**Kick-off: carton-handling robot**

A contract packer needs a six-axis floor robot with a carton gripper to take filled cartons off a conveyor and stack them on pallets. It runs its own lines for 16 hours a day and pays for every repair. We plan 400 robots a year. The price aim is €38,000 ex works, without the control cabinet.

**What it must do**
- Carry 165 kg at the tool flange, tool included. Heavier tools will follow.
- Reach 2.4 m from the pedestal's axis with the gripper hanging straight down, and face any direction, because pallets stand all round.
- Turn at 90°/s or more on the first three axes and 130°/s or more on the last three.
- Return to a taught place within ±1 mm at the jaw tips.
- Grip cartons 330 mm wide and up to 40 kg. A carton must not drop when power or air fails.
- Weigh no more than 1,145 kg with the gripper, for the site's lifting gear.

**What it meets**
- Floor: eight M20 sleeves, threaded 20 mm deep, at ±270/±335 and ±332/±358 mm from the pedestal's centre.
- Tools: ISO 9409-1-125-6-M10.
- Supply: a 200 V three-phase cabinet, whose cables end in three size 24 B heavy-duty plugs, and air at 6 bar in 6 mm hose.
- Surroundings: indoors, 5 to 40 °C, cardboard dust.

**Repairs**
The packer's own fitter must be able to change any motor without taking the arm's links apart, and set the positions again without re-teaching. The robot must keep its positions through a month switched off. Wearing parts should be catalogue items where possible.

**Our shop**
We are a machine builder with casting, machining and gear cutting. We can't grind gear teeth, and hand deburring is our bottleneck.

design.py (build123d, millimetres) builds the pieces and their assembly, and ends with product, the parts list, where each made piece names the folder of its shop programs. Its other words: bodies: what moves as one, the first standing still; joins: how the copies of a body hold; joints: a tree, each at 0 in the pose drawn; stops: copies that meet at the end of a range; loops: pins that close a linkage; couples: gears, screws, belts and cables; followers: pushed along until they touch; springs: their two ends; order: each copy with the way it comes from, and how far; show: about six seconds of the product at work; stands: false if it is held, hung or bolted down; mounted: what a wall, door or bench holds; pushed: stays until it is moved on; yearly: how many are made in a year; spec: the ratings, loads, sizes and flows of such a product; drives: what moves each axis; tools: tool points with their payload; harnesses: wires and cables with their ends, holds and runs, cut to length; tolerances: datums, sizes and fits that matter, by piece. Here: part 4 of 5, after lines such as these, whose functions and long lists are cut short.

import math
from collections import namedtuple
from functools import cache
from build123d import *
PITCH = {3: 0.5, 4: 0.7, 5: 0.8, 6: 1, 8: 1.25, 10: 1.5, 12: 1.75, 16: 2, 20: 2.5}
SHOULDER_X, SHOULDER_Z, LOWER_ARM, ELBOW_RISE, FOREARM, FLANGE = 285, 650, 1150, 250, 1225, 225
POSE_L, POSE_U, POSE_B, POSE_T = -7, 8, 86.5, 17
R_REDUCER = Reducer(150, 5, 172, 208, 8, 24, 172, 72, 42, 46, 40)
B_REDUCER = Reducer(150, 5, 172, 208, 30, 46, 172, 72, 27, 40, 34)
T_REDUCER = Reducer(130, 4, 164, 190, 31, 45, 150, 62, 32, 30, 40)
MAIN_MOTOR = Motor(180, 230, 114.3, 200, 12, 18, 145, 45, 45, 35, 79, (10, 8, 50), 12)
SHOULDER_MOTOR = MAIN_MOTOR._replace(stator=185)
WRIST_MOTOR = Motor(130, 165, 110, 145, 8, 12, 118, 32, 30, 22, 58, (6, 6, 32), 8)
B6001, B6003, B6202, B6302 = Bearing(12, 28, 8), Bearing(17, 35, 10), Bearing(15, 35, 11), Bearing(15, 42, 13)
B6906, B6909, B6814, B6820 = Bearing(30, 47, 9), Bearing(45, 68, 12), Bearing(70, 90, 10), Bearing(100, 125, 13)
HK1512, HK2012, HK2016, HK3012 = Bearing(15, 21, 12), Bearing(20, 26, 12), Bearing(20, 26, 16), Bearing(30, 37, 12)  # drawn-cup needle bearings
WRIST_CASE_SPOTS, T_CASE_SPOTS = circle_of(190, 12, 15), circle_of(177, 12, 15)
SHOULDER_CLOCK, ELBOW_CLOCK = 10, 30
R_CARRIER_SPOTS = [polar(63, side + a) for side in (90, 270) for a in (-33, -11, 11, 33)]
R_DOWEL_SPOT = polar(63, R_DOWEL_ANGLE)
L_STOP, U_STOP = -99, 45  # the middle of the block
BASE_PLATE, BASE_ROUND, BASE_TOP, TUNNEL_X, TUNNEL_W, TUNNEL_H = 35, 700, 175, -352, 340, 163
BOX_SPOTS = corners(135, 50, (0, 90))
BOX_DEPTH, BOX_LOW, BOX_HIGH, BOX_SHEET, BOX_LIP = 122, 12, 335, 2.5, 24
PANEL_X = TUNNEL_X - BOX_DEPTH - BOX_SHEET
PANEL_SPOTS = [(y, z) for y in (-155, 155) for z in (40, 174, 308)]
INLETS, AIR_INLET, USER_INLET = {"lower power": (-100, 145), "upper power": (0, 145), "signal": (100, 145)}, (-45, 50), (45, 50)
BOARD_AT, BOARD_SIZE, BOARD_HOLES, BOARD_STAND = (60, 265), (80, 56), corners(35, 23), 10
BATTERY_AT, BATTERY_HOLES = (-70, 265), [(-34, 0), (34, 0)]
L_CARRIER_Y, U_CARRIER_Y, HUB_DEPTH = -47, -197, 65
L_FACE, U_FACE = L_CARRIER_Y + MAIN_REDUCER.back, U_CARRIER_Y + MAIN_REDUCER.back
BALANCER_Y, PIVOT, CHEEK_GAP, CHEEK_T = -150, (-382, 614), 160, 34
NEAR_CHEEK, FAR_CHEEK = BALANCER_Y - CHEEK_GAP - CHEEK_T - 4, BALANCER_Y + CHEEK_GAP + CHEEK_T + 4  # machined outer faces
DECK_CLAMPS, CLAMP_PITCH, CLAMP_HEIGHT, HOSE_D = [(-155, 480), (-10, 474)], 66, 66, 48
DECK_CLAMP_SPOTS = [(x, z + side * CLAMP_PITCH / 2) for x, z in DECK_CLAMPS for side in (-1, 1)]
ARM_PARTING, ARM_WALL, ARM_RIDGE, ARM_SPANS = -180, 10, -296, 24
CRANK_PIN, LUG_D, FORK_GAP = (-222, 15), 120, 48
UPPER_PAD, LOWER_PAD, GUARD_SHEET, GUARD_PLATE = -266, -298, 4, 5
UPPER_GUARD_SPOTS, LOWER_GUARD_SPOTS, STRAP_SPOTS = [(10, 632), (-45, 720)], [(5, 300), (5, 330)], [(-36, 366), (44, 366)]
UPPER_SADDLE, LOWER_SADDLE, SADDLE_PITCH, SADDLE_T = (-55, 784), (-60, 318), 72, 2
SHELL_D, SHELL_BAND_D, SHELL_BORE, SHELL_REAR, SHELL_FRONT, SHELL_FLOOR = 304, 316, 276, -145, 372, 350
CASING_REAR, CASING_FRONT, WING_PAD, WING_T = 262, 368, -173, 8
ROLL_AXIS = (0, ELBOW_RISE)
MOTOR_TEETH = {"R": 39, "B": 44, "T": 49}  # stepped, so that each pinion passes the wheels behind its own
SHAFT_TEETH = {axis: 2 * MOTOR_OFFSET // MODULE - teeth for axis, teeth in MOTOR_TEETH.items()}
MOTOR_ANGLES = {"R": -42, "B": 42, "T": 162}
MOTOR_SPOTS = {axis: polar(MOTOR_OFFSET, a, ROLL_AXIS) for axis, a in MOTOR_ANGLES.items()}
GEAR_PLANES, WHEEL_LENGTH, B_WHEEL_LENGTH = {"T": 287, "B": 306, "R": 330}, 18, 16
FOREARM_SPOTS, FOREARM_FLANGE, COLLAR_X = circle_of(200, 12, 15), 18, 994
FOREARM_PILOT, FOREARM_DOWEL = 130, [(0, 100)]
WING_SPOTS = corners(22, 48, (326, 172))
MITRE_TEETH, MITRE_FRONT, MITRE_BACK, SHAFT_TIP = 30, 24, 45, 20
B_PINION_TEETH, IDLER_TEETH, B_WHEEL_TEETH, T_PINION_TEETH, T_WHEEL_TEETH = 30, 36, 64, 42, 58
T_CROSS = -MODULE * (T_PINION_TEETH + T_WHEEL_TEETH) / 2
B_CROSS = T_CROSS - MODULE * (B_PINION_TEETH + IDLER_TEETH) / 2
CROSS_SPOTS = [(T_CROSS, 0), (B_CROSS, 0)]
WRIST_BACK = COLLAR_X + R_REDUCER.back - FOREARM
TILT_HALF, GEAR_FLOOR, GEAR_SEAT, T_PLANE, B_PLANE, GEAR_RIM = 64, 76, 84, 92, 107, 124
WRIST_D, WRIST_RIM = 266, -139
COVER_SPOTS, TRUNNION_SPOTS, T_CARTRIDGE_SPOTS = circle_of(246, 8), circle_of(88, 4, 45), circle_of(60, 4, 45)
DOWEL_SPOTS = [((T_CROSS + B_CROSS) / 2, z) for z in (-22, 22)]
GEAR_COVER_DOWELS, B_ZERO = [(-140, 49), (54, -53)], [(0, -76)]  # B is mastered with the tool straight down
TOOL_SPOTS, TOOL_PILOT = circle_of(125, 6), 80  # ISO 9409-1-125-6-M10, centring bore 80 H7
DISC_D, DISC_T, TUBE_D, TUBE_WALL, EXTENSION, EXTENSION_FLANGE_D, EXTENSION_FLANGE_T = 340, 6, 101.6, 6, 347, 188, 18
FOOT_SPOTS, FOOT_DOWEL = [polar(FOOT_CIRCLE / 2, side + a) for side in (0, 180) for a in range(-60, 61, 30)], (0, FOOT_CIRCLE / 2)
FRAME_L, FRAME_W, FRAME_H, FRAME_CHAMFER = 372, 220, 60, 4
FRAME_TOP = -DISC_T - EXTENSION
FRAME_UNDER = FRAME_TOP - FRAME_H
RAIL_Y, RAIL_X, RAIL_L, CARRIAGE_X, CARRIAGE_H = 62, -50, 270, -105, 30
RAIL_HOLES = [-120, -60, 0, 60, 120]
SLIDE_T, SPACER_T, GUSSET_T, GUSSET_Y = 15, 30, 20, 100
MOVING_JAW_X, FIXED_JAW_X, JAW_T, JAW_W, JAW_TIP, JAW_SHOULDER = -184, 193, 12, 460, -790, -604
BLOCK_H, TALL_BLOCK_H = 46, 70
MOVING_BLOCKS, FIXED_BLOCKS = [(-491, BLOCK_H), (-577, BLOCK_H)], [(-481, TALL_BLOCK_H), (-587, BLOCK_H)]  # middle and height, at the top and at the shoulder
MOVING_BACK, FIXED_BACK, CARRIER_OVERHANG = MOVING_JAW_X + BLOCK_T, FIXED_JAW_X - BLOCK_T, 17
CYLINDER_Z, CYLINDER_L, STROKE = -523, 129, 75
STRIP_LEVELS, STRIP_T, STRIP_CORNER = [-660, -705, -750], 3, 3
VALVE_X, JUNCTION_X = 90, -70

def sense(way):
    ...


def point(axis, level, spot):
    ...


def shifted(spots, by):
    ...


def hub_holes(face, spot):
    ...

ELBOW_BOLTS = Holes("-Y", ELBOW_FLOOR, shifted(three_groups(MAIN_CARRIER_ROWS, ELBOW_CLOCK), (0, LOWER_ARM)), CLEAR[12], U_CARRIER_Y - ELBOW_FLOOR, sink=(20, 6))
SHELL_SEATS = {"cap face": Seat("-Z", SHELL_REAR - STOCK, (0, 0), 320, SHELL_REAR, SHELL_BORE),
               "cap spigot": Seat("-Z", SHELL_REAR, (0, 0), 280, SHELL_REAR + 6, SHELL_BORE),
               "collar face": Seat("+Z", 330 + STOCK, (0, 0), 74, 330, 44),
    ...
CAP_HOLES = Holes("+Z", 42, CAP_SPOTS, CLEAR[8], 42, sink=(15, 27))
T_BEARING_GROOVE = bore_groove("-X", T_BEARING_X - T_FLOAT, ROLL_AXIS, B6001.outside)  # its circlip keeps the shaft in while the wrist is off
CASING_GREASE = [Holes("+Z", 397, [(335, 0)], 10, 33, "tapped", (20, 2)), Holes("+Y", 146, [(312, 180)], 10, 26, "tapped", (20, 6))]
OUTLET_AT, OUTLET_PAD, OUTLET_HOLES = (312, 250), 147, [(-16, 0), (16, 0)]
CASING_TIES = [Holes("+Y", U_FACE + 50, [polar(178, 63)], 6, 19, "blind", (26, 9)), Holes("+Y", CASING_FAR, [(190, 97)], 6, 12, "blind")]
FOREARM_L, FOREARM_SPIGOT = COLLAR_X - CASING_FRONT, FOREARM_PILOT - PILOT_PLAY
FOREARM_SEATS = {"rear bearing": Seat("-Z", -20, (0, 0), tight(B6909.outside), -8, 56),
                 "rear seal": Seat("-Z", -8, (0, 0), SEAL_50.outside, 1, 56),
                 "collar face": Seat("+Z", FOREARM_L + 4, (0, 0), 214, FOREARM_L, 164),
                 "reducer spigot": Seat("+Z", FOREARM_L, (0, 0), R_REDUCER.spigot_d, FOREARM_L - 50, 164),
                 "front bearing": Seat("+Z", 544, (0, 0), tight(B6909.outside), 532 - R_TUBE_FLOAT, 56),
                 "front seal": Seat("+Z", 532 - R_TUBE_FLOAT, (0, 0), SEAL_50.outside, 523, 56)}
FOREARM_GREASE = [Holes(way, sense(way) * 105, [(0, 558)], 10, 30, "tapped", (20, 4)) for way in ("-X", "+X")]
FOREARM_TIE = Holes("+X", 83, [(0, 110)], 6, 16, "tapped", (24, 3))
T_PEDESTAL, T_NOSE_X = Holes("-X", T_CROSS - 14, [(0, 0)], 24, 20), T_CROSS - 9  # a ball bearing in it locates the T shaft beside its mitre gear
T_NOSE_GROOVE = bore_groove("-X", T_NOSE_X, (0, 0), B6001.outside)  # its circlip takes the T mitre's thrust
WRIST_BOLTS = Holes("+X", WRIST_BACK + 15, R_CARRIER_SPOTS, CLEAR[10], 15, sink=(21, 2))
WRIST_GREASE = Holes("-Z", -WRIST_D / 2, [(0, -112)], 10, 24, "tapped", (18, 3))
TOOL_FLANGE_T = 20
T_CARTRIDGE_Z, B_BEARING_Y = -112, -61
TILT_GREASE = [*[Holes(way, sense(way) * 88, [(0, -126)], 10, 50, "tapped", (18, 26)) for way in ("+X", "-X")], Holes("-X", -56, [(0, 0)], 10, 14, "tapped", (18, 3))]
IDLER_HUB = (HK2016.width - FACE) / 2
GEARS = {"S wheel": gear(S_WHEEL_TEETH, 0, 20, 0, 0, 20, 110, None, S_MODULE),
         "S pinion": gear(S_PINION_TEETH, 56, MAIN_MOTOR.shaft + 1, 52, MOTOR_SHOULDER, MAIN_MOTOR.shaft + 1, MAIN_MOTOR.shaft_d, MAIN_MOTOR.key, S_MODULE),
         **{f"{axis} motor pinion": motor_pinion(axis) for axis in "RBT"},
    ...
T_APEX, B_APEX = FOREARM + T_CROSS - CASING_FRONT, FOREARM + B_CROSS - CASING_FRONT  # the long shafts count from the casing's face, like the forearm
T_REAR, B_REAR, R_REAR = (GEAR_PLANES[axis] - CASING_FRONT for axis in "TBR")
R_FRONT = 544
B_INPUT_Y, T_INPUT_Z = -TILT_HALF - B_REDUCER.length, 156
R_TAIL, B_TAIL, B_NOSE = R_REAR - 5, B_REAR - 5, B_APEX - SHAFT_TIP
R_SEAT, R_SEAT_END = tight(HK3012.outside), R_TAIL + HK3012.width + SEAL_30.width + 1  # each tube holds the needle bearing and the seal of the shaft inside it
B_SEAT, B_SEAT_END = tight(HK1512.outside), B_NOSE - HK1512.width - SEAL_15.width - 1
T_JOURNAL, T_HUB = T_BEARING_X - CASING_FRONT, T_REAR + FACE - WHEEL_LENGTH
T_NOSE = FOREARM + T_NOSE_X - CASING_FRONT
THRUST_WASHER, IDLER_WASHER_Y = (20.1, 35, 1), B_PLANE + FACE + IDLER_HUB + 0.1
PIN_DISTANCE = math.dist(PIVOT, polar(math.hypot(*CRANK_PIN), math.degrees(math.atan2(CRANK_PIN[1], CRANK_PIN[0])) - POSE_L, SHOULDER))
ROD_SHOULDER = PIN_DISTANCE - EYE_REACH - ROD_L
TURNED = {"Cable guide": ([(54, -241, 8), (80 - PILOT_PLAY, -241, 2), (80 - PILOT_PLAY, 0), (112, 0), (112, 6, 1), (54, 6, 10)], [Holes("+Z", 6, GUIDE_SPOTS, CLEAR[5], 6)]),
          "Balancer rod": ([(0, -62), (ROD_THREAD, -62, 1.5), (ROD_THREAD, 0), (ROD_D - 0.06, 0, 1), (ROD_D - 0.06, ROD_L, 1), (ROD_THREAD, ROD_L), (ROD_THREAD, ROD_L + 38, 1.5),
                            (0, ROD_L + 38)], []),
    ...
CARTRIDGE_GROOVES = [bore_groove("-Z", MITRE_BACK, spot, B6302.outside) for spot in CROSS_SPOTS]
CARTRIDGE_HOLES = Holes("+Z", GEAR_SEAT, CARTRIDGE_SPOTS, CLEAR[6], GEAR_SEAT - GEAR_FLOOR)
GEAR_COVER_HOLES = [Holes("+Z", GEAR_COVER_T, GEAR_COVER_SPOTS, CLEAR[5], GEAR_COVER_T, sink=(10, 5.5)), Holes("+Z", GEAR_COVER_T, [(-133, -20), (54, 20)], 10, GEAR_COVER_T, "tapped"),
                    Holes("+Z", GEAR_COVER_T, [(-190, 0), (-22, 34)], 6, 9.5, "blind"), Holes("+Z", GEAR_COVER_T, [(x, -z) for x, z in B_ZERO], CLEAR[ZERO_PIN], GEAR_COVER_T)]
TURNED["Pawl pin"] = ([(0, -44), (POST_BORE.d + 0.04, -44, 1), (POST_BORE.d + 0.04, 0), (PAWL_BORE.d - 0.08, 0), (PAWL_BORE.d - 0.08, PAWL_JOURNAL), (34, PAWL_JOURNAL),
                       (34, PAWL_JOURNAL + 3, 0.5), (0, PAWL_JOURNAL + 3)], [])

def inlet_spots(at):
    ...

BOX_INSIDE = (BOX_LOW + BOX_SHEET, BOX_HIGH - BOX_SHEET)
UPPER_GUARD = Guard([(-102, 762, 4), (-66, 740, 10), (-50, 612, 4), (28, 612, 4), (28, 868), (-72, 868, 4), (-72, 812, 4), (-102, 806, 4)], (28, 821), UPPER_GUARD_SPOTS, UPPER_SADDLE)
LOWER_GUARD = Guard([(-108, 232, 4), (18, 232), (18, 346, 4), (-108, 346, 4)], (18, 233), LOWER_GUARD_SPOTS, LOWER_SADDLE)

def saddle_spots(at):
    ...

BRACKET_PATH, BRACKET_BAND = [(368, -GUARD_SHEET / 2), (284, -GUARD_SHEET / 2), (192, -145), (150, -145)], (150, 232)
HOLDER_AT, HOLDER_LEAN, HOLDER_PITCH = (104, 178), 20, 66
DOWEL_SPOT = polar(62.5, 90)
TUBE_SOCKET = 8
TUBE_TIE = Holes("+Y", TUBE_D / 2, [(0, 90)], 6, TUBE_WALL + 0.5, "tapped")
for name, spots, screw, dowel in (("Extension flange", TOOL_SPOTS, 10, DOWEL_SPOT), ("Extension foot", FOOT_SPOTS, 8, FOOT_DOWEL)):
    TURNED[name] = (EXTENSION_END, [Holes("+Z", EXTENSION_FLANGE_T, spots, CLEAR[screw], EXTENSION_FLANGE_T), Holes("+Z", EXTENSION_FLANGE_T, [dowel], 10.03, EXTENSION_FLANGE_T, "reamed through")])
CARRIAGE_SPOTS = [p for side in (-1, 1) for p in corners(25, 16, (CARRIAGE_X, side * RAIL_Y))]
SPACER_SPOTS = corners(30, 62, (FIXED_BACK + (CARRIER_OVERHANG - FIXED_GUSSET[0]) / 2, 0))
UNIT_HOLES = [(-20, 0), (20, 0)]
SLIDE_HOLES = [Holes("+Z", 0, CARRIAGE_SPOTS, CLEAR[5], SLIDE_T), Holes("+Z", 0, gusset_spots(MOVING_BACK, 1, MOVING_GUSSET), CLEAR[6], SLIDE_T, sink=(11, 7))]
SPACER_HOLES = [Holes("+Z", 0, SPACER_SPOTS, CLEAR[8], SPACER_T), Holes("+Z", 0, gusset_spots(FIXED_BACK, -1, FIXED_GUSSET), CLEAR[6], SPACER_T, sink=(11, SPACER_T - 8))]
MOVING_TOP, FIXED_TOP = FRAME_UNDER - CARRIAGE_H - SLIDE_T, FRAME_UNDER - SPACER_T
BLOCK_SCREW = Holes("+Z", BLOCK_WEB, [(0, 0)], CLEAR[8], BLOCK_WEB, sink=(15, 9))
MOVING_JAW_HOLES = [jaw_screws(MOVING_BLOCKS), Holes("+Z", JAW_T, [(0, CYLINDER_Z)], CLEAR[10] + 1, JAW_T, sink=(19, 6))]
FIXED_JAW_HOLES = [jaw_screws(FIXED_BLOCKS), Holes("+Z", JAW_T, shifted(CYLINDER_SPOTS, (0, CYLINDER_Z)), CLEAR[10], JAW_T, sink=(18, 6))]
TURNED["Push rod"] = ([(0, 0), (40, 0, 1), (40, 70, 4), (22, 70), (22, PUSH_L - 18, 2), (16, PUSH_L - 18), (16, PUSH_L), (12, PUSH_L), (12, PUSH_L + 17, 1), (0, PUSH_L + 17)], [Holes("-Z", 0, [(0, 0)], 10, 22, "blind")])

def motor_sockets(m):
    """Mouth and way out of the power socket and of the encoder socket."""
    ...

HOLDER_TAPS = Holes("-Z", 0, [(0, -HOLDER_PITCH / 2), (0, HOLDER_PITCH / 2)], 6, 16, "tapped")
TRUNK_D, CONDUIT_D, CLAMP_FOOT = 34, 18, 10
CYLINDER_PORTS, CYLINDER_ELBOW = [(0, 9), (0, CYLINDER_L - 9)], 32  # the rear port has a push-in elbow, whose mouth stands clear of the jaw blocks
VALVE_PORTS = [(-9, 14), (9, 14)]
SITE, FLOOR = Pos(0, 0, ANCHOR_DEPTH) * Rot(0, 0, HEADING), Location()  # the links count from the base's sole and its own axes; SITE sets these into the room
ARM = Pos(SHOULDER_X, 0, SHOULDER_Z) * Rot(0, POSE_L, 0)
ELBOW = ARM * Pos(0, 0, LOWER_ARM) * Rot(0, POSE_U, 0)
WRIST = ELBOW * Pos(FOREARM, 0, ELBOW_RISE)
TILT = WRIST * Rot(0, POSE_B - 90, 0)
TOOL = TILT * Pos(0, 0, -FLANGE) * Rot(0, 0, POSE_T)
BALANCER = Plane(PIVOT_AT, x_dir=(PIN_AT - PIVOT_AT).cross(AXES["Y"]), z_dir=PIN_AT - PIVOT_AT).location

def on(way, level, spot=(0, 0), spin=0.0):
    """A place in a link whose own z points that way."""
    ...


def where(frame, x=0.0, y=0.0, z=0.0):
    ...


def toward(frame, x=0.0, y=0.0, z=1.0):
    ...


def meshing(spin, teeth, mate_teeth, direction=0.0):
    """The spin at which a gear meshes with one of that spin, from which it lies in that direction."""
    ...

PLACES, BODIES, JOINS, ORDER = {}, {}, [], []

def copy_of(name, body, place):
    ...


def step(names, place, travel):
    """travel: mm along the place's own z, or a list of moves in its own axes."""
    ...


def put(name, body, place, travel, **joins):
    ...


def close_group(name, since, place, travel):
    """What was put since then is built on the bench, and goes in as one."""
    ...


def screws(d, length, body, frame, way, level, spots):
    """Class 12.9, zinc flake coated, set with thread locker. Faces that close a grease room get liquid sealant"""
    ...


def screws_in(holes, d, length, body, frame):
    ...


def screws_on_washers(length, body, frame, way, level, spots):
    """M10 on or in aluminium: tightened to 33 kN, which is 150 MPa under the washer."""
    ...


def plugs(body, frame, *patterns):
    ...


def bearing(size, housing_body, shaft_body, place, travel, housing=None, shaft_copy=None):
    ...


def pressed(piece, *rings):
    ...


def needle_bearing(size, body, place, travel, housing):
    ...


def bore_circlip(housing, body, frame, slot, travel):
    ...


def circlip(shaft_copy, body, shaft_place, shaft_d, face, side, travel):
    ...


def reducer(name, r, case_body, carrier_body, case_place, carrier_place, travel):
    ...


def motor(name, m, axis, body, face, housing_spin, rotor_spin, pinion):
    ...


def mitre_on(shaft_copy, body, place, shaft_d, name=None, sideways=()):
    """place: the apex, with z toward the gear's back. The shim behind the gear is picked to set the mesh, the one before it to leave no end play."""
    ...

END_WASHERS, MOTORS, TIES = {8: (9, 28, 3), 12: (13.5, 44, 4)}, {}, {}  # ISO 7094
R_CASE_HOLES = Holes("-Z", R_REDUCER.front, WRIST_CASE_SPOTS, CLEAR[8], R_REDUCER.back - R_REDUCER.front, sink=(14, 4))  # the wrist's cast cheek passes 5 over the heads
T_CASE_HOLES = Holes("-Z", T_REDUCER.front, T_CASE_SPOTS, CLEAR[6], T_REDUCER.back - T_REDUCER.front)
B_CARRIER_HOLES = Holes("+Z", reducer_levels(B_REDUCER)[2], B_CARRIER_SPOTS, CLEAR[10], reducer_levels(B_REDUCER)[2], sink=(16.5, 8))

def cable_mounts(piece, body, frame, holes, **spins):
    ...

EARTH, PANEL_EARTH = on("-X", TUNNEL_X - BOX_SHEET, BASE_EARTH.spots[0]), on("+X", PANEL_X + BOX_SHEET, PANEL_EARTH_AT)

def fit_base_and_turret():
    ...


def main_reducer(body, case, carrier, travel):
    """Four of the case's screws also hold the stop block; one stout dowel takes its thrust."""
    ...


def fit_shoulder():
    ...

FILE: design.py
def fit_balancer():
    since, rod_place = len(ORDER), BALANCER * Pos(0, 0, ROD_SHOULDER)
    shell = put("Balancer shell", "balancer", BALANCER, 0)
    put("Rod bush", "balancer", BALANCER * Pos(0, 0, 272), 120, press=shell)
    put("Rod wiper", "balancer", BALANCER * Pos(0, 0, SHELL_SEATS["wiper"].floor), 70, press=shell)
    for way in ("+Y", "-Y"):
        put("Pivot bush", "balancer", BALANCER * on(way, sense(way) * (CHEEK_GAP - 21.5)), 40, press=shell)
    for spring in ("Outer spring", "Middle spring", "Inner spring"):
        put(spring, "balancer", rod_place * Pos(0, 0, -12), -540)
    put("Balancer rod", "balancer rod", rod_place, -590)
    put("Spring disc", "balancer rod", rod_place, -90)
    put("Rod nut", "balancer rod", rod_place * on("-Z", -32), 60)  # it draws up the springs' preload only once the crank pin is in, with the cap off again
    cap = BALANCER * on("-Z", SHELL_REAR)
    put("Balancer cap", "balancer", cap, 40)
    screws_in(CAP_HOLES, 8, 30, "balancer", cap)
    eye = BALANCER * Pos(0, 0, PIN_DISTANCE)
    step([copy_of("Rod end", "balancer rod", eye), copy_of("Rod end ball", "lower arm", eye)], eye, 60)  # tightened on the rod's shoulder, with thread locker
    close_group("balancer", since, BALANCER, [(0, 0, -130), (400, 0, 0)])
    for way, level in (("-Y", NEAR_CHEEK), ("+Y", FAR_CHEEK)):
        put("Pivot pin", "turret", on(way, level, PIVOT), 80)
        screws_in(TURNED["Pivot pin"][1][0], 8, 16, "turret", on(way, level, PIVOT))
    pin = ARM * on("-Y", ARM_RIDGE - 2, CRANK_PIN)
    put("Crank pin", "lower arm", pin, 210)
    screws_in(TURNED["Crank pin"][1][0], 6, 16, "lower arm", pin)


def fit_elbow():
    since, case = len(ORDER), ELBOW * on("+Y", U_CARRIER_Y, spin=U_STOP - 90)
    put("Elbow casing", "forearm", ELBOW, 0)
    main_reducer("forearm", case, ARM * on("+Y", U_CARRIER_Y, (0, LOWER_ARM), -ELBOW_CLOCK), -150)
    close_group("elbow", since, case, 150)
    screws_in(ELBOW_BOLTS, 12, 45, "lower arm", ARM)
    plugs("forearm", ELBOW, hub_holes(U_FACE, (0, 0))[2])
    plugs("forearm", ELBOW, *CASING_GREASE)
    put("Dowel 10x20", "forearm", ROLL * on("+Z", -10, FOREARM_DOWEL[0]), 25, press="Elbow casing-1")
    cable_mounts("Tie mount", "forearm", ELBOW, CASING_TIES[0], hub=195)
    cable_mounts("Tie mount", "forearm", ELBOW, CASING_TIES[1], side=0)
    motor("Shoulder motor", SHOULDER_MOTOR, "U", "forearm", ELBOW * on("-Y", U_FACE + HUB_DEPTH), 180, 0, "Main input gear")  # the same motor as on L


ROLL = ELBOW * on("+X", CASING_FRONT, ROLL_AXIS)
SHAFT_SPINS = {"R": 0, "B": 90, "T": 90}


def fit_forearm():
    since, inner = len(ORDER), ROLL * Rot(0, 0, SHAFT_SPINS["B"])
    forearm = put("Forearm", "forearm", ROLL, 0)
    put("Seal 50", "forearm", ROLL * on("-Z", FOREARM_SEATS["rear seal"].floor), 40, press=forearm)
    rear = bearing(6909, "forearm", "R tube", ROLL * Pos(0, 0, -20), -30, forearm)
    bench = len(ORDER)
    tube = put("R drive tube", "R tube", ROLL, 0, press=rear[1])
    put("Seal 30", "R tube", ROLL * on("-Z", R_SEAT_END), 30, press=tube)
    needle_bearing(3012, "R tube", ROLL * Pos(0, 0, R_TAIL + 0.5), -25, tube)
    close_group("R tube", bench, ROLL, 700)
    put("Seal 50", "forearm", ROLL * on("+Z", FOREARM_SEATS["front seal"].floor), 120, press=forearm)
    bearing(6909, "forearm", "R tube", ROLL * Pos(0, 0, R_FRONT - B6909.width), 120, forearm, tube)
    put("R shaft wheel", "R tube", ROLL * Pos(0, 0, R_REAR), -40)
    circlip(tube, "R tube", ROLL, 45, R_REAR, -1, -20)
    put("R input gear", "R tube", ROLL * Pos(0, 0, R_FRONT), 110, press=tube)
    output = ROLL * on("-Z", FOREARM_L + R_REDUCER.back)
    reducer("R reducer", R_REDUCER, "forearm", "wrist", output, output, -80)
    screws_in(R_CASE_HOLES, 8, 30, "forearm", output)
    bench = len(ORDER)
    tube = put("B drive tube", "B tube", inner, 0)
    put("Seal 15", "B tube", inner * Pos(0, 0, B_SEAT_END), 30, press=tube)
    needle_bearing(1512, "B tube", inner * Pos(0, 0, B_NOSE - HK1512.width - 0.5), 25, tube)
    close_group("B tube", bench, ROLL, 760)
    circlip(tube, "B tube", inner, 30, B_REAR + B_WHEEL_LENGTH, 1, -35)
    put("B shaft wheel", "B tube", inner * Pos(0, 0, B_REAR), -40)
    circlip(tube, "B tube", inner, 30, B_REAR, -1, -20)
    bearing("6906-2RS", "wrist", "B tube", ROLL * Pos(0, 0, B_APEX - MITRE_BACK - B6906.width), 60, "R reducer carrier-1", tube)  # its seals part the R reducer's grease from the wrist's
    mitre_on(tube, "B tube", inner * on("-Z", B_APEX), 30)
    centre = put("T drive shaft", "T shaft", inner, -840)
    put("T shaft wheel", "T shaft", inner * Pos(0, 0, T_REAR), -45)
    circlip(centre, "T shaft", inner, 15, T_APEX - MITRE_BACK, -1, 55)
    mitre_on(centre, "T shaft", inner * on("-Z", T_APEX), 15, "Mitre gear 15 left")
    plugs("forearm", ROLL, *FOREARM_GREASE)
    close_group("forearm", since, ROLL, 130)
    screws_on_washers(40, "forearm", ROLL, "+Z", FOREARM_FLANGE, FOREARM_SPOTS)
    bearing(6001, "forearm", "T shaft", ROLL * Pos(0, 0, T_JOURNAL), -40, "Elbow casing-1", centre)
    circlip(centre, "T shaft", inner, 12, T_JOURNAL, -1, -25)
    bore_circlip("Elbow casing-1", "forearm", ELBOW, T_BEARING_GROOVE, 25)
    put("Sealing cap", "forearm", ELBOW * on("+X", CASING_REAR, ROLL_AXIS), -20, press="Elbow casing-1")
    for axis, socket_side in (("R", -90), ("B", -90), ("T", 0)):
        spin = meshing(SHAFT_SPINS[axis], SHAFT_TEETH[axis], MOTOR_TEETH[axis], MOTOR_ANGLES[axis])
        motor("Wrist motor", WRIST_MOTOR, axis, "forearm", ELBOW * on("+X", CASING_REAR, MOTOR_SPOTS[axis]), socket_side, spin, f"{axis} motor pinion")


def fit_wrist():
    across, down = WRIST * on("+Y", 0), TILT * on("-Z", 0)
    put("Dowel 10x20", "wrist", WRIST * on("+X", WRIST_BACK - 11, R_DOWEL_SPOT), 25, press="R reducer carrier-1")
    since = len(ORDER)
    body = put("Wrist body", "wrist", WRIST, 0)
    bearing(6001, "wrist", "T shaft", WRIST * on("+X", T_NOSE_X), -120, body, "T drive shaft-1")
    bore_circlip(body, "wrist", WRIST, T_NOSE_GROOVE, 110)
    close_group("wrist body", since, WRIST, [(130, 0, 0)])
    screws_on_washers(30, "wrist", WRIST, "+X", WRIST_BOLTS.level - WRIST_BOLTS.sink[1], R_CARRIER_SPOTS)
    # through the cartridge's opening, the T shaft is levered home in its bearing and gets its circlip
    circlip("T drive shaft-1", "T shaft", ROLL, 12, T_NOSE + B6001.width, 1, [(0, 0, 14), (140, 0, 0)])
    for level, spots in ((GEAR_FLOOR, DOWEL_SPOTS), (GEAR_RIM, GEAR_COVER_DOWELS)):
        for spot in spots:
            put("Dowel 4x16", "wrist", WRIST * on("+Y", level - 9, spot), 70, press=body)
    since, crosses = len(ORDER), {"T": across * Pos(T_CROSS, 0), "B": across * Pos(B_CROSS, 0)}
    cartridge, shafts = put("Mitre cartridge", "wrist", across, 0), {}
    for (axis, place), slot in zip(crosses.items(), CARTRIDGE_GROOVES):
        _, inner = bearing(6302, "wrist", f"{axis} cross", place * Pos(0, 0, MITRE_BACK), -25, cartridge)
        bore_circlip(cartridge, "wrist", across, slot, 15)
        shafts[axis] = put(f"{axis} cross pinion", f"{axis} cross", place, 80, press=inner)
        mitre_on(shafts[axis], f"{axis} cross", place, 15)
    close_group("mitre cartridge", since, across, 120)
    screws_in(CARTRIDGE_HOLES, 6, 20, "wrist", across)

    # the tilting housing with the T reducer
    hollow_spin = 180 / T_WHEEL_TEETH
    hollow, t_input = across * Rot(0, 0, hollow_spin), down * Rot(0, 0, 180 / MITRE_TEETH - 90 - hollow_spin + POSE_B)
    since = len(ORDER)
    housing = put("Tilting housing", "hand", TILT, 0)
    bench = len(ORDER)
    cartridge = put("T cartridge", "hand", down, 0)
    rings = [bearing(6202, "hand", "T input", down * Pos(0, 0, z), travel, cartridge)[1] for z, travel in ((MITRE_BACK, -20), (120 - B6202.width, 20))]
    t_shaft = put("T input shaft", "T input", t_input, 110)
    pressed(t_shaft, *rings)
    put("T input gear", "T input", t_input, 50)
    circlip(t_shaft, "T input", t_input, 15, T_INPUT_Z, 1, 15)
    close_group("T cartridge", bench, down, 160)
    screws_in(TURNED["T cartridge"][1][0], 5, 16, "hand", down)
    mitre_on(t_shaft, "T input", t_input, 15, sideways=[tuple((t_input.inverse() * TILT * Pos(0, 110, 0)).position)])  # through the bore of the support bearing
    case = TILT * on("+Z", TOOL_FLANGE_T - FLANGE)
    reducer("T reducer", T_REDUCER, "hand", "flange", case, TOOL * on("+Z", TOOL_FLANGE_T), -40)
    screws_in(T_CASE_HOLES, 6, 25, "hand", case)
    flange = TOOL * on("-Z", TOOL_FLANGE_T)
    put("Sealing cap", "flange", TOOL * Pos(0, 0, TOOL_FLANGE_T), -20, press="T reducer carrier-1")
    put("Tool flange", "flange", flange, 30)
    screws_in(TURNED["Tool flange"][1][0], 10, 25, "flange", flange)
    support = bearing(6814, "hand", "wrist", across * Pos(0, 0, 44), 40, housing)
    put("Seal 70", "hand", WRIST * on("-Y", TILT_HALF), -30, press=housing)
    near = bearing(6003, "hand", "B axis", across * Pos(0, 0, B_BEARING_Y), -30, housing)
    plugs("hand", TILT, *TILT_GREASE)
    close_group("tilting housing", since, TILT, -220)

    # the B reducer on the near side, the trunnion and both spur trains on the far side
    case, carrier = WRIST * on("-Y", -TILT_HALF), TILT * on("-Y", -TILT_HALF)
    reducer("B reducer", B_REDUCER, "wrist", "hand", case, carrier, 100)
    screws(8, 30, "wrist", case, "+Z", B_REDUCER.back, WRIST_CASE_SPOTS)
    screws_in(B_CARRIER_HOLES, 10, 70, "hand", carrier)
    since = len(ORDER)
    trunnion = put("Trunnion", "wrist", across, 0, press=support[1])
    bench = len(ORDER)
    wheel = put("T hollow wheel", "T hollow", hollow, 0)
    bearing(6906, "wrist", "T hollow", across * Pos(0, 0, GEAR_SEAT - B6906.width), -70, trunnion, wheel)
    close_group("T hollow wheel", bench, across, 80)
    bearing(6906, "wrist", "T hollow", across * Pos(0, 0, MITRE_BACK), -40, trunnion, wheel)  # with a sleeve that bears on both rings
    mitre_on(wheel, "T hollow", hollow, 30)
    close_group("trunnion", since, across, 120)
    for spot in TRUNNION_SPOTS:
        put("Screw M5x16", "wrist", across * on("+Z", GEAR_SEAT, spot), 60)
    idler_spin = meshing(0, B_PINION_TEETH, IDLER_TEETH)
    b_axis, idler_place = across * Rot(0, 0, meshing(idler_spin, IDLER_TEETH, B_WHEEL_TEETH)), crosses["T"] * Pos(0, 0, B_PLANE) * Rot(0, 0, idler_spin)
    b_shaft = put("B axis shaft", "B axis", b_axis, 290, press=near[1])
    put("B input gear", "B axis", b_axis * Pos(0, 0, B_INPUT_Y), -90)
    circlip(b_shaft, "B axis", b_axis, 17, B_INPUT_Y, -1, -15)
    since = len(ORDER)
    needle_bearing(2016, "B idler", idler_place * Pos(0, 0, -IDLER_HUB), 25, put("B idler", "B idler", idler_place, 0))
    close_group("idler", since, across, 40)
    put("Thrust washer", "T cross", crosses["T"] * Pos(0, 0, IDLER_WASHER_Y), 25)
    circlip(shafts["T"], "T cross", crosses["T"], 20, IDLER_WASHER_Y + THRUST_WASHER[2], 1, 20)
    put("B axis wheel", "B axis", b_axis * Pos(0, 0, B_PLANE), 40)
    bearing(6001, "wrist", "B axis", across * Pos(0, 0, GEAR_RIM + 1), 20, None, b_shaft)  # it floats in the cover
    since, cover = len(ORDER), WRIST * on("+Y", GEAR_RIM)
    lid = put("Gear cover", "wrist", cover, 0)
    for spot in CROSS_SPOTS:
        needle_bearing(2012, "wrist", cover * Pos(*spot), -25, lid)
    close_group("gear cover", since, cover, 30)
    screws_in(GEAR_COVER_HOLES[0], 5, 20, "wrist", cover)
    plugs("wrist", cover, GEAR_COVER_HOLES[1])
    cover = WRIST * on("-Y", WRIST_RIM)
    put("Wrist cover", "wrist", cover, 30)
    screws_in(TURNED["Wrist cover"][1][0], 5, 12, "wrist", cover)
    plugs("wrist", cover, TURNED["Wrist cover"][1][1])
    plugs("wrist", WRIST, WRIST_GREASE)


BOARD = on("+X", PANEL_X + BOARD_STAND, BOARD_AT)
BATTERY, OUTLET = on("+X", PANEL_X + BOX_SHEET, BATTERY_AT), ELBOW * on("+Y", OUTLET_PAD, OUTLET_AT)
SADDLES = [ARM * on("-Y", pad - GUARD_PLATE, guard.saddle) for pad, guard in ((LOWER_PAD, LOWER_GUARD), (UPPER_PAD, UPPER_GUARD))]
HOLDER = ELBOW * on("+Y", WING_PAD - WING_T + BRACKET_PATH[-1][1] + GUARD_SHEET / 2, HOLDER_AT, -HOLDER_LEAN)


def fit_cable_ways():
    since = len(ORDER)
    box = put("Connector box", "base", Pos(TUNNEL_X, 0, 0), 0)
    for spot in PANEL_SPOTS:
        put("Clinch nut", "base", on("+X", PANEL_X + 2 * BOX_SHEET, spot), 10, press=box)  # self-clinching
    for z, travel in ((BOX_LOW, -20), (BOX_INSIDE[1], 20)):
        put("Box end", "base", Pos(TUNNEL_X, 0, z), travel, weld=box)
    close_group("connector box", since, FLOOR, [(-100, 0, 0)])
    screws(8, 16, "base", FLOOR, "-X", TUNNEL_X - BOX_SHEET, BOX_SPOTS)
    put("Earth stud", "base", EARTH, 15)
    for name, pad, guard in (("Lower guard", LOWER_PAD, LOWER_GUARD), ("Upper guard", UPPER_PAD, UPPER_GUARD)):
        since, place = len(ORDER), ARM * on("-Y", pad)
        plate = put(name, "lower arm", place, 0)
        put("Guard band", "lower arm", ARM * Pos(point("Y", pad, guard.band_at)), [(30, 0, 0)], weld=plate)
        close_group(name.lower(), since, place, 60)
        screws(6, 12, "lower arm", place, "+Z", GUARD_PLATE, guard.screws)
    put("Pad strap", "lower arm", ARM * on("-Y", LOWER_PAD), 30)
    screws(6, 12, "lower arm", ARM, "-Y", LOWER_PAD - GUARD_SHEET, STRAP_SPOTS)
    put("User outlet", "forearm", OUTLET, 30)
    screws(5, 35, "forearm", OUTLET, "+Z", 26, OUTLET_HOLES)
    put("Motor shield", "forearm", ELBOW * on("-Y", WING_PAD), 100)
    put("Elbow bracket", "forearm", ELBOW * Pos(0, WING_PAD - WING_T, 0), [(0, -100, 0)])
    screws(8, 25, "forearm", ELBOW, "-Y", WING_PAD - WING_T - GUARD_SHEET, WING_SPOTS)
    put("Sleeve holder", "forearm", HOLDER, [(-120, 0, 0)])
    screws(6, 16, "forearm", HOLDER, "-Z", -GUARD_SHEET, HOLDER_TAPS.spots)
    for spot in DECK_CLAMPS:
        put("Block clamp half", "turret", on("-Y", NEAR_CHEEK, spot), 40)
        put("Block clamp half", "turret", on("+Y", NEAR_CHEEK - CLAMP_HEIGHT, spot), -40)
    put("Deck guard", "turret", on("-Y", NEAR_CHEEK - CLAMP_HEIGHT), 30)
    screws(6, 75, "turret", FLOOR, "-Y", NEAR_CHEEK - CLAMP_HEIGHT, DECK_CLAMP_SPOTS[:2])
    screws(6, 80, "turret", FLOOR, "-Y", NEAR_CHEEK - CLAMP_HEIGHT - GUARD_SHEET, DECK_CLAMP_SPOTS[2:])
    for place in SADDLES:
        put("Saddle clamp", "lower arm", place, 70)
        screws(4, 6, "lower arm", place, "+Z", SADDLE_T, saddle_spots((0, 0)))
    since = len(ORDER)
    panel = put("Connector panel", "base", Pos(PANEL_X, 0, 0), 0)
    for spot in shifted(BOARD_HOLES, BOARD_AT):
        put("Standoff", "base", on("+X", PANEL_X, spot), -20, press=panel)  # self-clinching, like the panel's nuts and stud
    for spot in INLETS.values():
        for corner in inlet_spots(spot):
            put("Clinch nut", "base", on("+X", PANEL_X + BOX_SHEET, corner), 10, press=panel)
        put("Inlet", "base", on("-X", PANEL_X, spot), 30)
        screws(4, 10, "base", FLOOR, "-X", PANEL_X - 4, inlet_spots(spot))
    put("Panel earth stud", "base", PANEL_EARTH, 15, press=panel)
    for name, spot in (("Air inlet", AIR_INLET), ("User socket", USER_INLET)):
        put(name, "base", on("-X", PANEL_X, spot), 25)
        put("Panel nut", "base", on("+X", PANEL_X + BOX_SHEET, spot), 25)
    put("Backup board", "base", BOARD, 30)
    screws(3, 6, "base", BOARD, "+Z", 1.6, BOARD_HOLES)
    put("Battery", "base", BATTERY, 30)
    screws(4, 10, "base", BATTERY, "-Z", -BOX_SHEET, BATTERY_HOLES)
    for spot in BATTERY_HOLES:
        put("Nut M4", "base", BATTERY * on("+Z", 3, spot, 30), 25)
    close_group("connector panel", since, FLOOR, [(-40, 0, 0)])
    screws(4, 8, "base", FLOOR, "-X", PANEL_X, PANEL_SPOTS)


CYLINDER = TOOL * on("-X", FIXED_JAW_X, (0, CYLINDER_Z), -90)
VALVE, JUNCTION = (TOOL * on("+Y", FRAME_W / 2, (x, FRAME_TOP - FRAME_H / 2)) for x in (VALVE_X, JUNCTION_X))
SWITCHES = [CYLINDER * Pos(45.1, 26, z) for z in (14, CYLINDER_L - 42)]


def fit_jaw_carrier(name, body, top, gusset_name, gusset_top, back, way, holes, blocks):
    since, place = len(ORDER), TOOL * Pos(0, 0, top)
    put(name, body, place, 0)
    for side in (-1, 1):
        put(gusset_name, body, TOOL * Pos(back, side * GUSSET_Y, gusset_top) * Rot(0, 0, 90 - 90 * way) * on("-Y", GUSSET_T / 2), [(0, -30, 0)])
        screws_in(holes._replace(spots=[spot for spot in holes.spots if spot[1] * side > 0]), 6, 20, body, place)
        for z, high in blocks:
            block = TOOL * on("-X" if way > 0 else "+X", back, (side * GUSSET_Y, z))
            put("Jaw block" if high == BLOCK_H else "Tall jaw block", body, block, 30)
            screws_in(BLOCK_SCREW, 8, 20, body, block)
    close_group(name.lower(), since, TOOL, -40)


def fit_gripper():
    put("Dowel 10x30", "flange", TOOL * on("-Z", 11, DOWEL_SPOT), 30, press="Tool flange-1")
    put("Guard disc", "flange", TOOL * Pos(0, 0, -DISC_T), -40)
    since, frame = len(ORDER), TOOL * Pos(0, 0, FRAME_TOP)
    foot = put("Extension foot", "flange", frame, 0)
    tube = put("Extension tube", "flange", frame * Pos(0, 0, EXTENSION_FLANGE_T - TUBE_SOCKET), 30, weld=foot)  # TIG fillets
    put("Extension flange", "flange", TOOL * on("-Z", -DISC_T, spin=180), -30, weld=tube)
    close_group("extension", since, TOOL, -40)
    screws_on_washers(40, "flange", TOOL, "-Z", -DISC_T - EXTENSION_FLANGE_T, TOOL_SPOTS)
    since = len(ORDER)
    put("Dowel 10x30", "flange", frame * on("+Z", -15, FOOT_DOWEL), 30, press=put("Gripper frame", "flange", frame, 0))
    close_group("gripper frame", since, TOOL, -40)
    screws(8, 35, "flange", frame, "+Z", EXTENSION_FLANGE_T, FOOT_SPOTS)
    for side in (-1, 1):
        rail = TOOL * on("-Z", FRAME_UNDER, (RAIL_X, side * RAIL_Y))
        step([copy_of("Rail", "flange", rail), copy_of("Carriage", "jaw", rail * Pos(CARRIAGE_X - RAIL_X, 0))], rail, 40)
        for x in RAIL_HOLES:
            put("Screw M5x20", "flange", rail * Pos(x, 0, 9), 45)
            if abs(RAIL_X + x - CARRIAGE_X) < 52:
                ORDER[-1]["aside"] = {BODIES["jaw"][-1]: toward(rail, 110, 0, 0)}
    fit_jaw_carrier("Slide plate", "jaw", FRAME_UNDER - CARRIAGE_H, "Moving gusset", MOVING_TOP, MOVING_BACK, 1, SLIDE_HOLES[1], MOVING_BLOCKS)
    screws(5, 20, "jaw", TOOL, "-Z", MOVING_TOP, CARRIAGE_SPOTS)
    fit_jaw_carrier("Jaw spacer", "flange", FRAME_UNDER, "Fixed gusset", FIXED_TOP, FIXED_BACK, -1, SPACER_HOLES[1], FIXED_BLOCKS)
    screws(8, 45, "flange", TOOL, "-Z", FIXED_TOP, SPACER_SPOTS)
    since, fixed = len(ORDER), TOOL * on("+X", FIXED_JAW_X)
    put("Fixed jaw", "flange", fixed, 0)
    step([copy_of("Cylinder body", "flange", CYLINDER), copy_of("Cylinder rod", "jaw", CYLINDER)], CYLINDER, 40)
    screws_in(FIXED_JAW_HOLES[1], 10, 25, "flange", fixed)
    for place in SWITCHES:
        put("Cylinder switch", "flange", place, [(15, 0, 0)], clamp="Cylinder body-1")
    put("Push rod", "jaw", TOOL * on("+X", MOVING_JAW_X, (0, CYLINDER_Z)), -30)
    close_group("fixed jaw", since, TOOL, -200)
    screws_in(FIXED_JAW_HOLES[0], 6, 16, "flange", fixed)
    moving = TOOL * on("-X", MOVING_JAW_X, spin=180)
    plate = put("Moving jaw", "jaw", moving, 40)
    screws_in(MOVING_JAW_HOLES[0], 6, 16, "jaw", moving)
    screws_in(MOVING_JAW_HOLES[1], 10, 25, "jaw", moving)
    for z in STRIP_LEVELS:
        put("Grip strip", "jaw", TOOL * on("+X", MOVING_JAW_X, (0, z)), 20, glue=plate)
    for name, place in (("Valve", VALVE), ("Junction box", JUNCTION)):
        put(name, "flange", place, 30)
        screws(4, 35, "flange", place, "+Z", 26, UNIT_HOLES)
    cable_mounts("Conduit clamp", "forearm", ROLL, FOREARM_TIE, root=90)
    cable_mounts("Conduit clamp", "wrist", WRIST * on("+Y", GEAR_RIM), GEAR_COVER_HOLES[2], neck=0, cheek=-90)
    cable_mounts("Conduit clamp", "flange", frame * Pos(0, 0, EXTENSION_FLANGE_T - TUBE_SOCKET), TUBE_TIE, tube=90)


for stage in (fit_base_and_turret, fit_shoulder, fit_balancer, fit_elbow, fit_forearm, fit_wrist, fit_cable_ways, fit_gripper):
    stage()


# ================================================================ wiring
# The cabinet feeds every rail through the three inlets on the base:
#   200 V three-phase, one amplifier an axis, each with its earth: 42 A rms to L and to U on 10 mm2 (Inlet-1: five 2-pole modules of 70 A, one for the brakes),
#     33 A to S on 10 mm2 and 17 A to R, B and T on 4 mm2 (Inlet-2: two 2-pole modules of 70 A, three 4-pole of 40 A, one for the brakes)
#   24 V, one brake output an axis: 1.3 A to S, L and U, 0.5 A to R, B and T, on 0.5 mm2 (Inlet-1, Inlet-2)
#   5 V, 0.15 A and a serial pair to each encoder, in a screened cable of three twisted pairs (Inlet-3: three 12-pole modules of 10 A)
#   3.6 V, 0.1 mA to each encoder from the battery, through the back-up board and the third pair, which shares a 0.5 mm2 contact with the board's lead
#   24 V, 0.5 A, two valve outputs, two switch inputs and air at 6 bar for the tool, from the base to the outlet on the elbow casing, and by the tool lead to the gripper
# The cabinet holds the main breaker, each amplifier's overload trip and a 2 A fuse for each 24 V and 5 V line.
# The cabinet's stop buttons open two contactors in series, which cut the amplifiers and the brake outputs; the brakes then close by spring.
ENDS, HOLDS, WIRES, CABLES = {}, {}, [], []
PHASES = (("U", "red"), ("V", "white"), ("W", "black"), ("PE", "green-yellow"))
MOTOR_LEADS = {MAIN_MOTOR: ("M40", 10, 33, 1.3), SHOULDER_MOTOR: ("M40", 10, 42, 1.3), WRIST_MOTOR: ("M23", 4, 17, 0.5)}  # plug, mm2, amps, the brake's amps
TOOL_LINES = (("+24V", "brown", 0.5), ("0V", "blue", 0.5), ("CLOSE", "white", 0.1), ("OPEN", "green", 0.1), ("CLOSED", "yellow", 0.01), ("OPENED", "grey", 0.01))


def end(copy, by, frame, at, out, **more):
    return {"on": copy, "by": by, "at": where(frame, *at), "out": toward(frame, *out), **more}


def held(frame, at, along, **more):
    return {"at": where(frame, *at), "along": toward(frame, *along), **more}


def clamped(name, d):
    clamp, place = TIES[name]
    return held(place, (0, 0, CLAMP_FOOT + d / 2), (1, 0, 0), by=clamp)


def led(frame, *points):
    return [where(frame, *p) for p in points]


def covered(cover, *via):
    return {"via": list(via), "cover": cover}


for k, (name, spot) in enumerate(INLETS.items()):
    ENDS[name] = end("Connector panel-1", "heavy-duty", FLOOR, (PANEL_X + 12, *spot), (1, 0, 0), drawn=f"Inlet-{k + 1}", amps=(70, 40, 10)[k], keyed="coding pins")
ENDS["air"] = end("Air inlet-1", "fitting", FLOOR, (PANEL_X + 14, *AIR_INLET), (1, 0, 0))
ENDS["user"] = end("User socket-1", "lead", FLOOR, (PANEL_X + 14, *USER_INLET), (1, 0, 0))
ENDS["earth"] = end("Earth stud-2", "ring M6", EARTH, (0, 0, 4), (1, 0.5, 0), row=toward(EARTH))
ENDS["panel earth"] = end("Panel earth stud-1", "ring M5", PANEL_EARTH, (0, 0, 4), (1, 0, 0), row=toward(PANEL_EARTH))
ENDS["backup"] = {"board": "Backup board-1", "ref": "J3"}

ENDS["tool air"] = end("User outlet-1", "fitting", OUTLET, (-33, -15, 15), (-1, 0, 0))
ENDS["tool lines"] = end("User outlet-1", "lead", OUTLET, (-33, 15, 15), (-1, 0, 0))
for k, axis in enumerate("SLURBT"):
    m, place, parts = MOTORS[axis]
    (power_socket, encoder_socket), (plug, size, amps, brake_amps) = motor_sockets(m), MOTOR_LEADS[m]
    angled = {"L": {"exit": toward(FLOOR, 0, 0.6, -0.8)}, "U": {"exit": toward(ELBOW, 1, 0, 0)}}.get(axis, {})
    ENDS[f"{axis} motor"] = end(parts[0], f"{plug} 6", place, *power_socket, keyed="lead length and marker sleeve", **angled)
    ENDS[f"{axis} encoder"] = end(parts[3], "M17 6", place, *encoder_socket, keyed="lead length and marker sleeve", **angled)
    leads = [*[(net, f"{size} mm2 PTFE flex {colour} 600 V", amps * (net != "PE")) for net, colour in PHASES], ("BRAKE+", "0.5 mm2 flex orange", brake_amps), ("BRAKE-", "0.5 mm2 flex blue", brake_amps)]
    inlet, first = ("lower power", 6 * "LU".index(axis)) if axis in "LU" else ("upper power", 6 * "SRBT".index(axis))
    WIRES += [[f"M{k + 1}_{net}", f"{inlet}.{first + pin}", f"{axis} motor.{pin}", wire, load] for pin, (net, wire, load) in enumerate(leads, 1)]
    backup = [(f"BAT_{axis}", "orange", 0.001), ("GND", "grey", 0.001)]
    WIRES += [[net, f"backup.{2 * k + pin}", f"signal.{6 * k + 4 + pin}", f"AWG24 flex {colour}", load] for pin, (net, colour, load) in enumerate(backup, 1)]
    cores = [(f"PG{k + 1}_{net}", *rest) for net, *rest in (("+5V", "red", 0.15), ("0V", "black", 0.15), ("DATA+", "blue", 0.01), ("DATA-", "white", 0.01))] + backup
    CABLES.append({"kind": "3x2x0.25 screened twisted robot cable", "d": 5.6, "from": "signal", "to": f"{axis} encoder",
                   "cores": [[net, str(6 * k + pin), str(pin), colour, load] for pin, (net, colour, load) in enumerate(cores, 1)]})
WIRES += [["PE", f"lower power.{pin}", f"{stud}.1", "10 mm2 PTFE flex green-yellow 600 V"] for pin, stud in ((13, "earth"), (14, "panel earth"))]
TOOL_CABLE = {"kind": "6x0.25 screened robot cable", "d": 5.6, "cores": [[net, str(pin), str(pin), *rest] for pin, (net, *rest) in enumerate(TOOL_LINES, 1)]}
CABLES.append({**TOOL_CABLE, "from": "user", "to": "tool lines"})
CABLES.append({"kind": "PU hose 6x4", "d": 6, "from": "air", "to": "tool air"})

HOLDS.update({name: clamped(name, TRUNK_D) for name in ("floor", "dome")})
for name, bundle in {"near": 28, "far": 21, "chin": 21, "hub": 28, "side": 16}.items():
    HOLDS[name] = held(TIES[name][1], (0, 0, 10 + bundle / 2), (1, 0, 0), tie=TIES[name][0])
for k, (x, z) in enumerate(DECK_CLAMPS):
    HOLDS[f"clamp {k + 1}"] = held(FLOOR, (x, NEAR_CHEEK - CLAMP_HEIGHT / 2, z), (1, 0, 0), by=f"Block clamp half-{2 * k + 2}")
for k, place in enumerate(SADDLES):
    HOLDS[f"saddle {k + 1}"] = held(place, (0, 0, HOSE_D / 2), (0, 1, 0), by=f"Saddle clamp-{k + 1}")
HOLDS["holder"] = held(HOLDER, (0, 0, 30), (1, 0, 0), by="Sleeve holder-1")
HOLDS["tunnel fork"] = held(FLOOR, (-255, -12, 46), (0.94, -0.34, 0))
OUTER, MAIN_LEAD, WRIST_LEAD, ENCODER_LEAD = f"grey sleeve {HOSE_D - 1}", "sleeve 13", "sleeve 10", "sleeve 8"
# each lead to the panel has a service loop, so that the panel comes 150 off the box
RUNS = [covered("ties", "lower power", 465, *led(FLOOR, (-420, -100, 185), (-405, -70, 245), (-392, -30, 195), (-385, -35, 115), (-335, -20, 62)), "tunnel fork"),
        covered("ties", "upper power", 450, *led(FLOOR, (-425, 0, 185), (-405, 28, 240), (-388, 52, 190), (-385, 25, 115), (-335, 8, 66)), "tunnel fork"),
        covered("ties", "signal", 500, *led(FLOOR, (-425, 112, 180), (-405, 125, 245), (-380, 92, 240), (-385, 78, 130), (-335, 38, 62)), "tunnel fork"),
        covered("twisted", "backup", 165, *led(FLOOR, (-425, 85, 235), (-430, 88, 180)), "signal"),
        ["air", 385, *led(FLOOR, (-415, -15, 40), (-410, 85, 32), (-375, 85, 50), (-335, 25, 48)), "tunnel fork"],
        ["lower power", 400, *led(FLOOR, (-420, -135, 200), (-395, -148, 235), (-378, -130, 180), (-392, -85, 105), (-375, -88, 62)), "earth"],
        ["lower power", 180, *led(FLOOR, (-420, -75, 105), (-445, -72, 58)), "panel earth"],
        ["user", 350, *led(FLOOR, (-425, 70, 58), (-410, 128, 75), (-378, 100, 85), (-335, 45, 82)), "tunnel fork"],
        # the wires lie loose in their sleeve; a coil in the base's drum winds up and unwinds as S turns, and shares the twist with the rising length
        covered(f"sleeve {TRUNK_D - 1}", "tunnel fork", 90, "floor", 1040, *led(FLOOR, (-80, -160, 36), (60, -178, 34), (165, -85, 34), (160, 45, 34), (75, 95, 40), (8, 45, 72), (0, 2, 150),
                (0, 0, 280), (-2, 0, 360), (-70, -6, 414), (-145, -14, 386)), "dome"),
        covered("grey sleeve 27", "dome", 230, *led(FLOOR, (-272, -58, 354)), "near", 340, *led(FLOOR, (-200, -225, 360), (-235, -290, 400), (-262, -350, 425), (-240, -380, 474)), "clamp 1"),
        covered(OUTER, "clamp 1", 145.5, "clamp 2", 780, *led(FLOOR, (130, -379, 468), (222, -368, 530), (252, -345, 660), (210, -328, 830)), "saddle 1",
                480, *led(ARM, (-52, -322, 430), (-36, -312, 530), (-50, -298, 690)), "saddle 2",
                745, *led(ELBOW, (-100, -268, -220), (-112, -310, -60), (-45, -368, 105)), "holder"),  # close to the arm below, bowed outward above: folded back, it curls outside itself
        covered("sleeve 27", "holder", 460, *led(ELBOW, (190, -258, 186), (222, -175, 172), (218, -90, 156), (170, -32, 146)), "hub"),
        covered("sleeve 20", "dome", 245, *led(FLOOR, (-280, 16, 354), (-284, 85, 330)), "far", 345, *led(FLOOR, (-150, 248, 324), (-60, 284, 322)), "chin"),
        covered(MAIN_LEAD, "far", 335, *led(FLOOR, (-215, 205, 348), (-235, 238, 405), (-272, 200, 441), (-250, 156, 441)), "S motor"),
        covered(ENCODER_LEAD, "far", 405, *led(FLOOR, (-198, 212, 372), (-192, 205, 500), (-170, 158, 585)), "S encoder"),
        covered(MAIN_LEAD, "chin", 405, *led(FLOOR, (115, 282, 370), (142, 278, 490)), "L motor"),
        covered(ENCODER_LEAD, "chin", 450, *led(FLOOR, (120, 312, 385), (180, 420, 520)), "L encoder"),
        covered("sleeve 15", "hub", 445, *led(ELBOW, (-22, 25, 160), (-10, 110, 125), (80, 132, 108)), "side"),
        covered(MAIN_LEAD, "side", 560, *led(ELBOW, (282, 130, 30), (286, 128, -50), (250, 112, -122), (170, 62, -160)), "U motor"),
        covered(ENCODER_LEAD, "side", 530, *led(ELBOW, (268, 152, 30), (270, 172, -60), (225, 195, -122), (130, 220, -124)), "U encoder"),
        covered(WRIST_LEAD, "hub", 452, *led(ELBOW, (-40, 20, 176), (-42, 110, 168), (40, 154, 180)), "R motor"),
        covered(ENCODER_LEAD, "hub", 242, *led(ELBOW, (-15, -5, 186), (-30, 55, 190)), "R encoder"),
        covered(WRIST_LEAD, "hub", 437, *led(ELBOW, (-15, 5, 205), (-12, 95, 260), (55, 150, 308)), "B motor"),
        covered(ENCODER_LEAD, "hub", 307, *led(ELBOW, (-25, 0, 210), (-36, 60, 285)), "B encoder"),
        covered(WRIST_LEAD, "hub", 382, *led(ELBOW, (-5, -25, 215), (10, -30, 290), (75, -70, 356)), "T motor"),
        covered(ENCODER_LEAD, "hub", 262, *led(ELBOW, (-18, -38, 205), (-28, -78, 268)), "T encoder"),
        ["hub", 527, *led(ELBOW, (-5, 20, 205), (10, 115, 240), (110, 162, 262)), "tool air"],
        ["hub", 512, *led(ELBOW, (0, 20, 195), (15, 115, 222), (110, 162, 233)), "tool lines"]]

# the battery's lead, and the gripper's hoses and leads on the far side of its frame
BATTERY_LEAD = {"name": "Battery lead", "after": "Battery-1", "ends": {"cell": end("Battery-1", "lead", BATTERY, (0, 18, 12), (0, 1, 0)), "board": {"board": "Backup board-1", "ref": "J1"}},
                "runs": [covered("twisted", "cell", 150, *led(BATTERY, (30, 42, 25), (85, 25, 42)), "board")],
                "wires": [["CELL1", "cell.1", "board.1", "AWG24 red", 0.001], ["GND", "cell.2", "board.2", "AWG24 black", 0.001]]}
GRIPPER_HOSES = [{"name": name, "ends": {"valve": end("Valve-1", "fitting", VALVE, (port[0], 32, port[1]), (0, 1, 0)), "cylinder": end("Cylinder body-1", "fitting", CYLINDER, *mouth)},
                  "runs": [["valve", *way, "cylinder"]], "cables": [{"kind": "PU hose 6x4", "d": 6, "from": "valve", "to": "cylinder"}]}
                 for name, port, way, mouth in (("Opening hose", VALVE_PORTS[1], [182, *led(TOOL, (92, 122, -480), (104, 72, -518))], ((0, 55, CYLINDER_ELBOW), (0, 0, 1))),
                                                ("Closing hose", VALVE_PORTS[0], [145], ((0, 62, CYLINDER_PORTS[1][1]), (0, 1, 0))))]


def gripper_lead(name, unit, box_at, box_out, way, nets, **holds):
    return {"name": name, "ends": {"unit": unit, "box": end("Junction box-1", "mould", JUNCTION, box_at, box_out)}, "holds": holds, "runs": [["unit", *way, "box"]],
            "cables": [{"kind": f"{len(nets)}x0.14 cable", "d": 3, "from": "unit", "to": "box",
                        "cores": [[net, str(pin), str(pin), colour, 0.1] for pin, (net, colour) in enumerate(zip(nets, ("black", "blue", "brown")), 1)]}]}


def switch_lead(k, signal, port, pad_x, lengths, *way):
    """It is taped under the frame, ahead of the moving jaw's travel."""
    return gripper_lead(f"{signal.title()} switch lead", end(f"Cylinder switch-{k + 1}", "lead", SWITCHES[k], (2.6, 0, 24), (1, 0, 0)), (port, 16, 13), (0, 1, 0),
                        [lengths[0], *led(TOOL, *way), "pad", lengths[1], *led(TOOL, (pad_x - 30, 136, -424), (JUNCTION_X + port + 25, 130, -434))], (signal, "0V", "+24V"),
                        pad=held(TOOL, (pad_x, 96, FRAME_UNDER - 1.6), (0, 1, 0), by="tape", on="Gripper frame-1"))


GRIPPER_LEADS = [gripper_lead("Closing coil lead", end("Valve-1", "lead", VALVE, (-62, 0, 13), (-1, 0, 0)), (36, 7, 13), (1, 0, 0), [65], ("CLOSE", "0V")),
                 gripper_lead("Opening coil lead", end("Valve-1", "lead", VALVE, (50, 0, 24), (0, 0, 1)), (36, -7, 13), (1, 0, 0),
                              [195, *led(TOOL, (110, 152, -382), (20, 146, -378))], ("OPEN", "0V")),
                 switch_lead(0, "CLOSED", 6, 70, (145, 210), (115, 32, -456), (76, 50, -450)), switch_lead(1, "OPENED", 22, 52, (110, 175))]

# The gripper's air and wires cross the wrist on the far side, in two loops that pay out as R, B and T turn
TOOL_LEAD = {"name": "Tool lead",
             "ends": {"coupling": end("User outlet-1", "fitting", OUTLET, (37, -15, 15), (1, 0, 0)), "socket": end("User outlet-1", "M12 8", OUTLET, (37, 15, 15), (1, 0, 0)),
                      "valve": end("Valve-1", "fitting", VALVE, (-6, -26, 14), (-1, 0, 0)),
                      "box": end("Junction box-1", "M12 8", JUNCTION, (0, -26, 14), (0, -1, 0), exit=toward(TOOL, 1, 0, 0))},
             "holds": {name: clamped(name, CONDUIT_D) for name in ("root", "neck", "cheek", "tube")},
             "runs": [["coupling", 155, "root"], ["socket", 125, "root"],
                      covered("grey conduit 14", "root", 1020, *led(ELBOW, (550, 170, 262), (540, 340, 300), (660, 430, 320), (790, 340, 300), (880, 190, 260)), "neck",
                              262, *led(WRIST, (-128, 160, -32), (-70, 160, -92)), "cheek",
                              1210, *led(WRIST, (-34, 230, 42)), *led(TOOL, (5, 410, 220), (5, 480, 55), (0, 380, -80), (0, 190, -110), (0, 90, -160)), "tube"),
                      ["tube", 170, "valve"], ["tube", 135, "box"]],
             "cables": [{"kind": "PU hose 6x4", "d": 6, "from": "coupling", "to": "valve"}, {**TOOL_CABLE, "from": "socket", "to": "box"}]}
HARNESSES = [{"name": "Arm", "after": "Sleeve holder-1", "ends": ENDS, "holds": HOLDS, "runs": RUNS, "wires": WIRES, "cables": CABLES}, BATTERY_LEAD, TOOL_LEAD, *GRIPPER_HOSES, *GRIPPER_LEADS]


# ================================================================ parts list
GREY, BASE_GREY, ORANGE, BLACK, CREAM = "#9ba3a5 paint", "#788483 paint", "#d8501e paint", "black paint", "#e4d9a8 paint"
IRON, DUCTILE, CAST_ALU, ALU, MILD, GEAR_STEEL, ALLOY = ("cast iron", "ductile iron", "aluminium A356", "aluminium 6061-T6", "mild steel S235", "case-hardening steel 16MnCr5",
                                                         "alloy steel 42CrMo4")
MADE = [(IRON, BASE_GREY, ["Base"]),
        (DUCTILE, GREY, ["Turret", "Lower arm", "Balancer shell", "Tilting housing"]),
        (CAST_ALU, GREY, ["Balancer cap", "Elbow casing", "Forearm", "Wrist body"]),  # hardened to T6 before machining
        (ALU, GREY, ["Wrist cover", "Gear cover", "Motor shield"]),
        (GEAR_STEEL, "steel", [*GEARS, "T hollow wheel", "B cross pinion", "T cross pinion"]),
        (ALLOY, "steel", ["R drive tube", "B drive tube", "T drive shaft", "B axis shaft", "T input shaft", "Trunnion"]),
        (ALLOY, "chrome", ["Balancer rod"]),
        (ALLOY, GREY, ["Pivot pin", "Crank pin"]),
        ("steel C45", "blackened steel", ["Spring disc"]),
        ("steel C45", "#8f7f2c zinc steel", ["Tool flange"]),
        ("spring steel", "blackened steel", ["Outer spring", "Middle spring", "Inner spring"]),
        (ALU, "aluminium", ["Cable guide", "Mitre cartridge", "T cartridge", "Slide plate", "Jaw spacer", "Moving jaw", "Fixed jaw"]),
        ("steel DC01", BASE_GREY, ["Connector box", "Box end", "Connector panel"]),
        ("structural steel S355", GREY, ["Stop block"]),
        ("structural steel S355", "blackened steel", ["Stop pawl"]),
        (ALLOY, "blackened steel", ["Pawl pin"]),
        (MILD, BLACK, ["Upper guard", "Lower guard", "Guard band", "Pad strap", "Deck guard", "Elbow bracket"]),
        ("FR4", "green plastic", ["Backup board"]),
        (MILD, "zinc steel", ["Guard disc"]),
        (MILD, ORANGE, ["Extension flange", "Extension tube", "Extension foot"]),
        (ALU, ORANGE, ["Gripper frame"]),
        (ALU, CREAM, ["Moving gusset", "Fixed gusset", "Jaw block", "Tall jaw block"]),
        ("stainless steel 303", "stainless steel", ["Push rod"]),
        ("rubber NBR", "dark grey rubber", ["Grip strip"])]
PIECES = {name: {"folder": name.lower().replace(" ", "_"), "material": material, "finish": finish} for material, finish, names in MADE for name in names}


def tapped(*patterns, pitch=None):
    return [{"male": False, "d": h.d, "pitch": pitch or PITCH[h.d], "from": list(point(h.way, h.level, spot)), "to": list(point(h.way, h.level - sense(h.way) * h.depth, spot))}
            for h in patterns for spot in h.spots]


def thread(male, d, start, end, pitch=None):
    return [{"male": male, "d": d, "pitch": pitch or PITCH[d], "from": [0, 0, start], "to": [0, 0, end]}]


def buy(name, bought, finish="steel", material="steel", **more):
    PIECES[name] = {"bought": bought, "finish": finish, "material": material, **more}


def buy_reducer(name, bought, gear_name, carrier_taps=()):
    buy(f"{name} case", bought, GREY)
    buy(f"{name} carrier", bought, threads=tapped(*carrier_taps))
    buy(f"{name} seal", bought, "black rubber", "rubber NBR")
    for part in (f"{name} disc", f"{name} crank", f"{name} main bearing", gear_name):
        buy(part, bought)
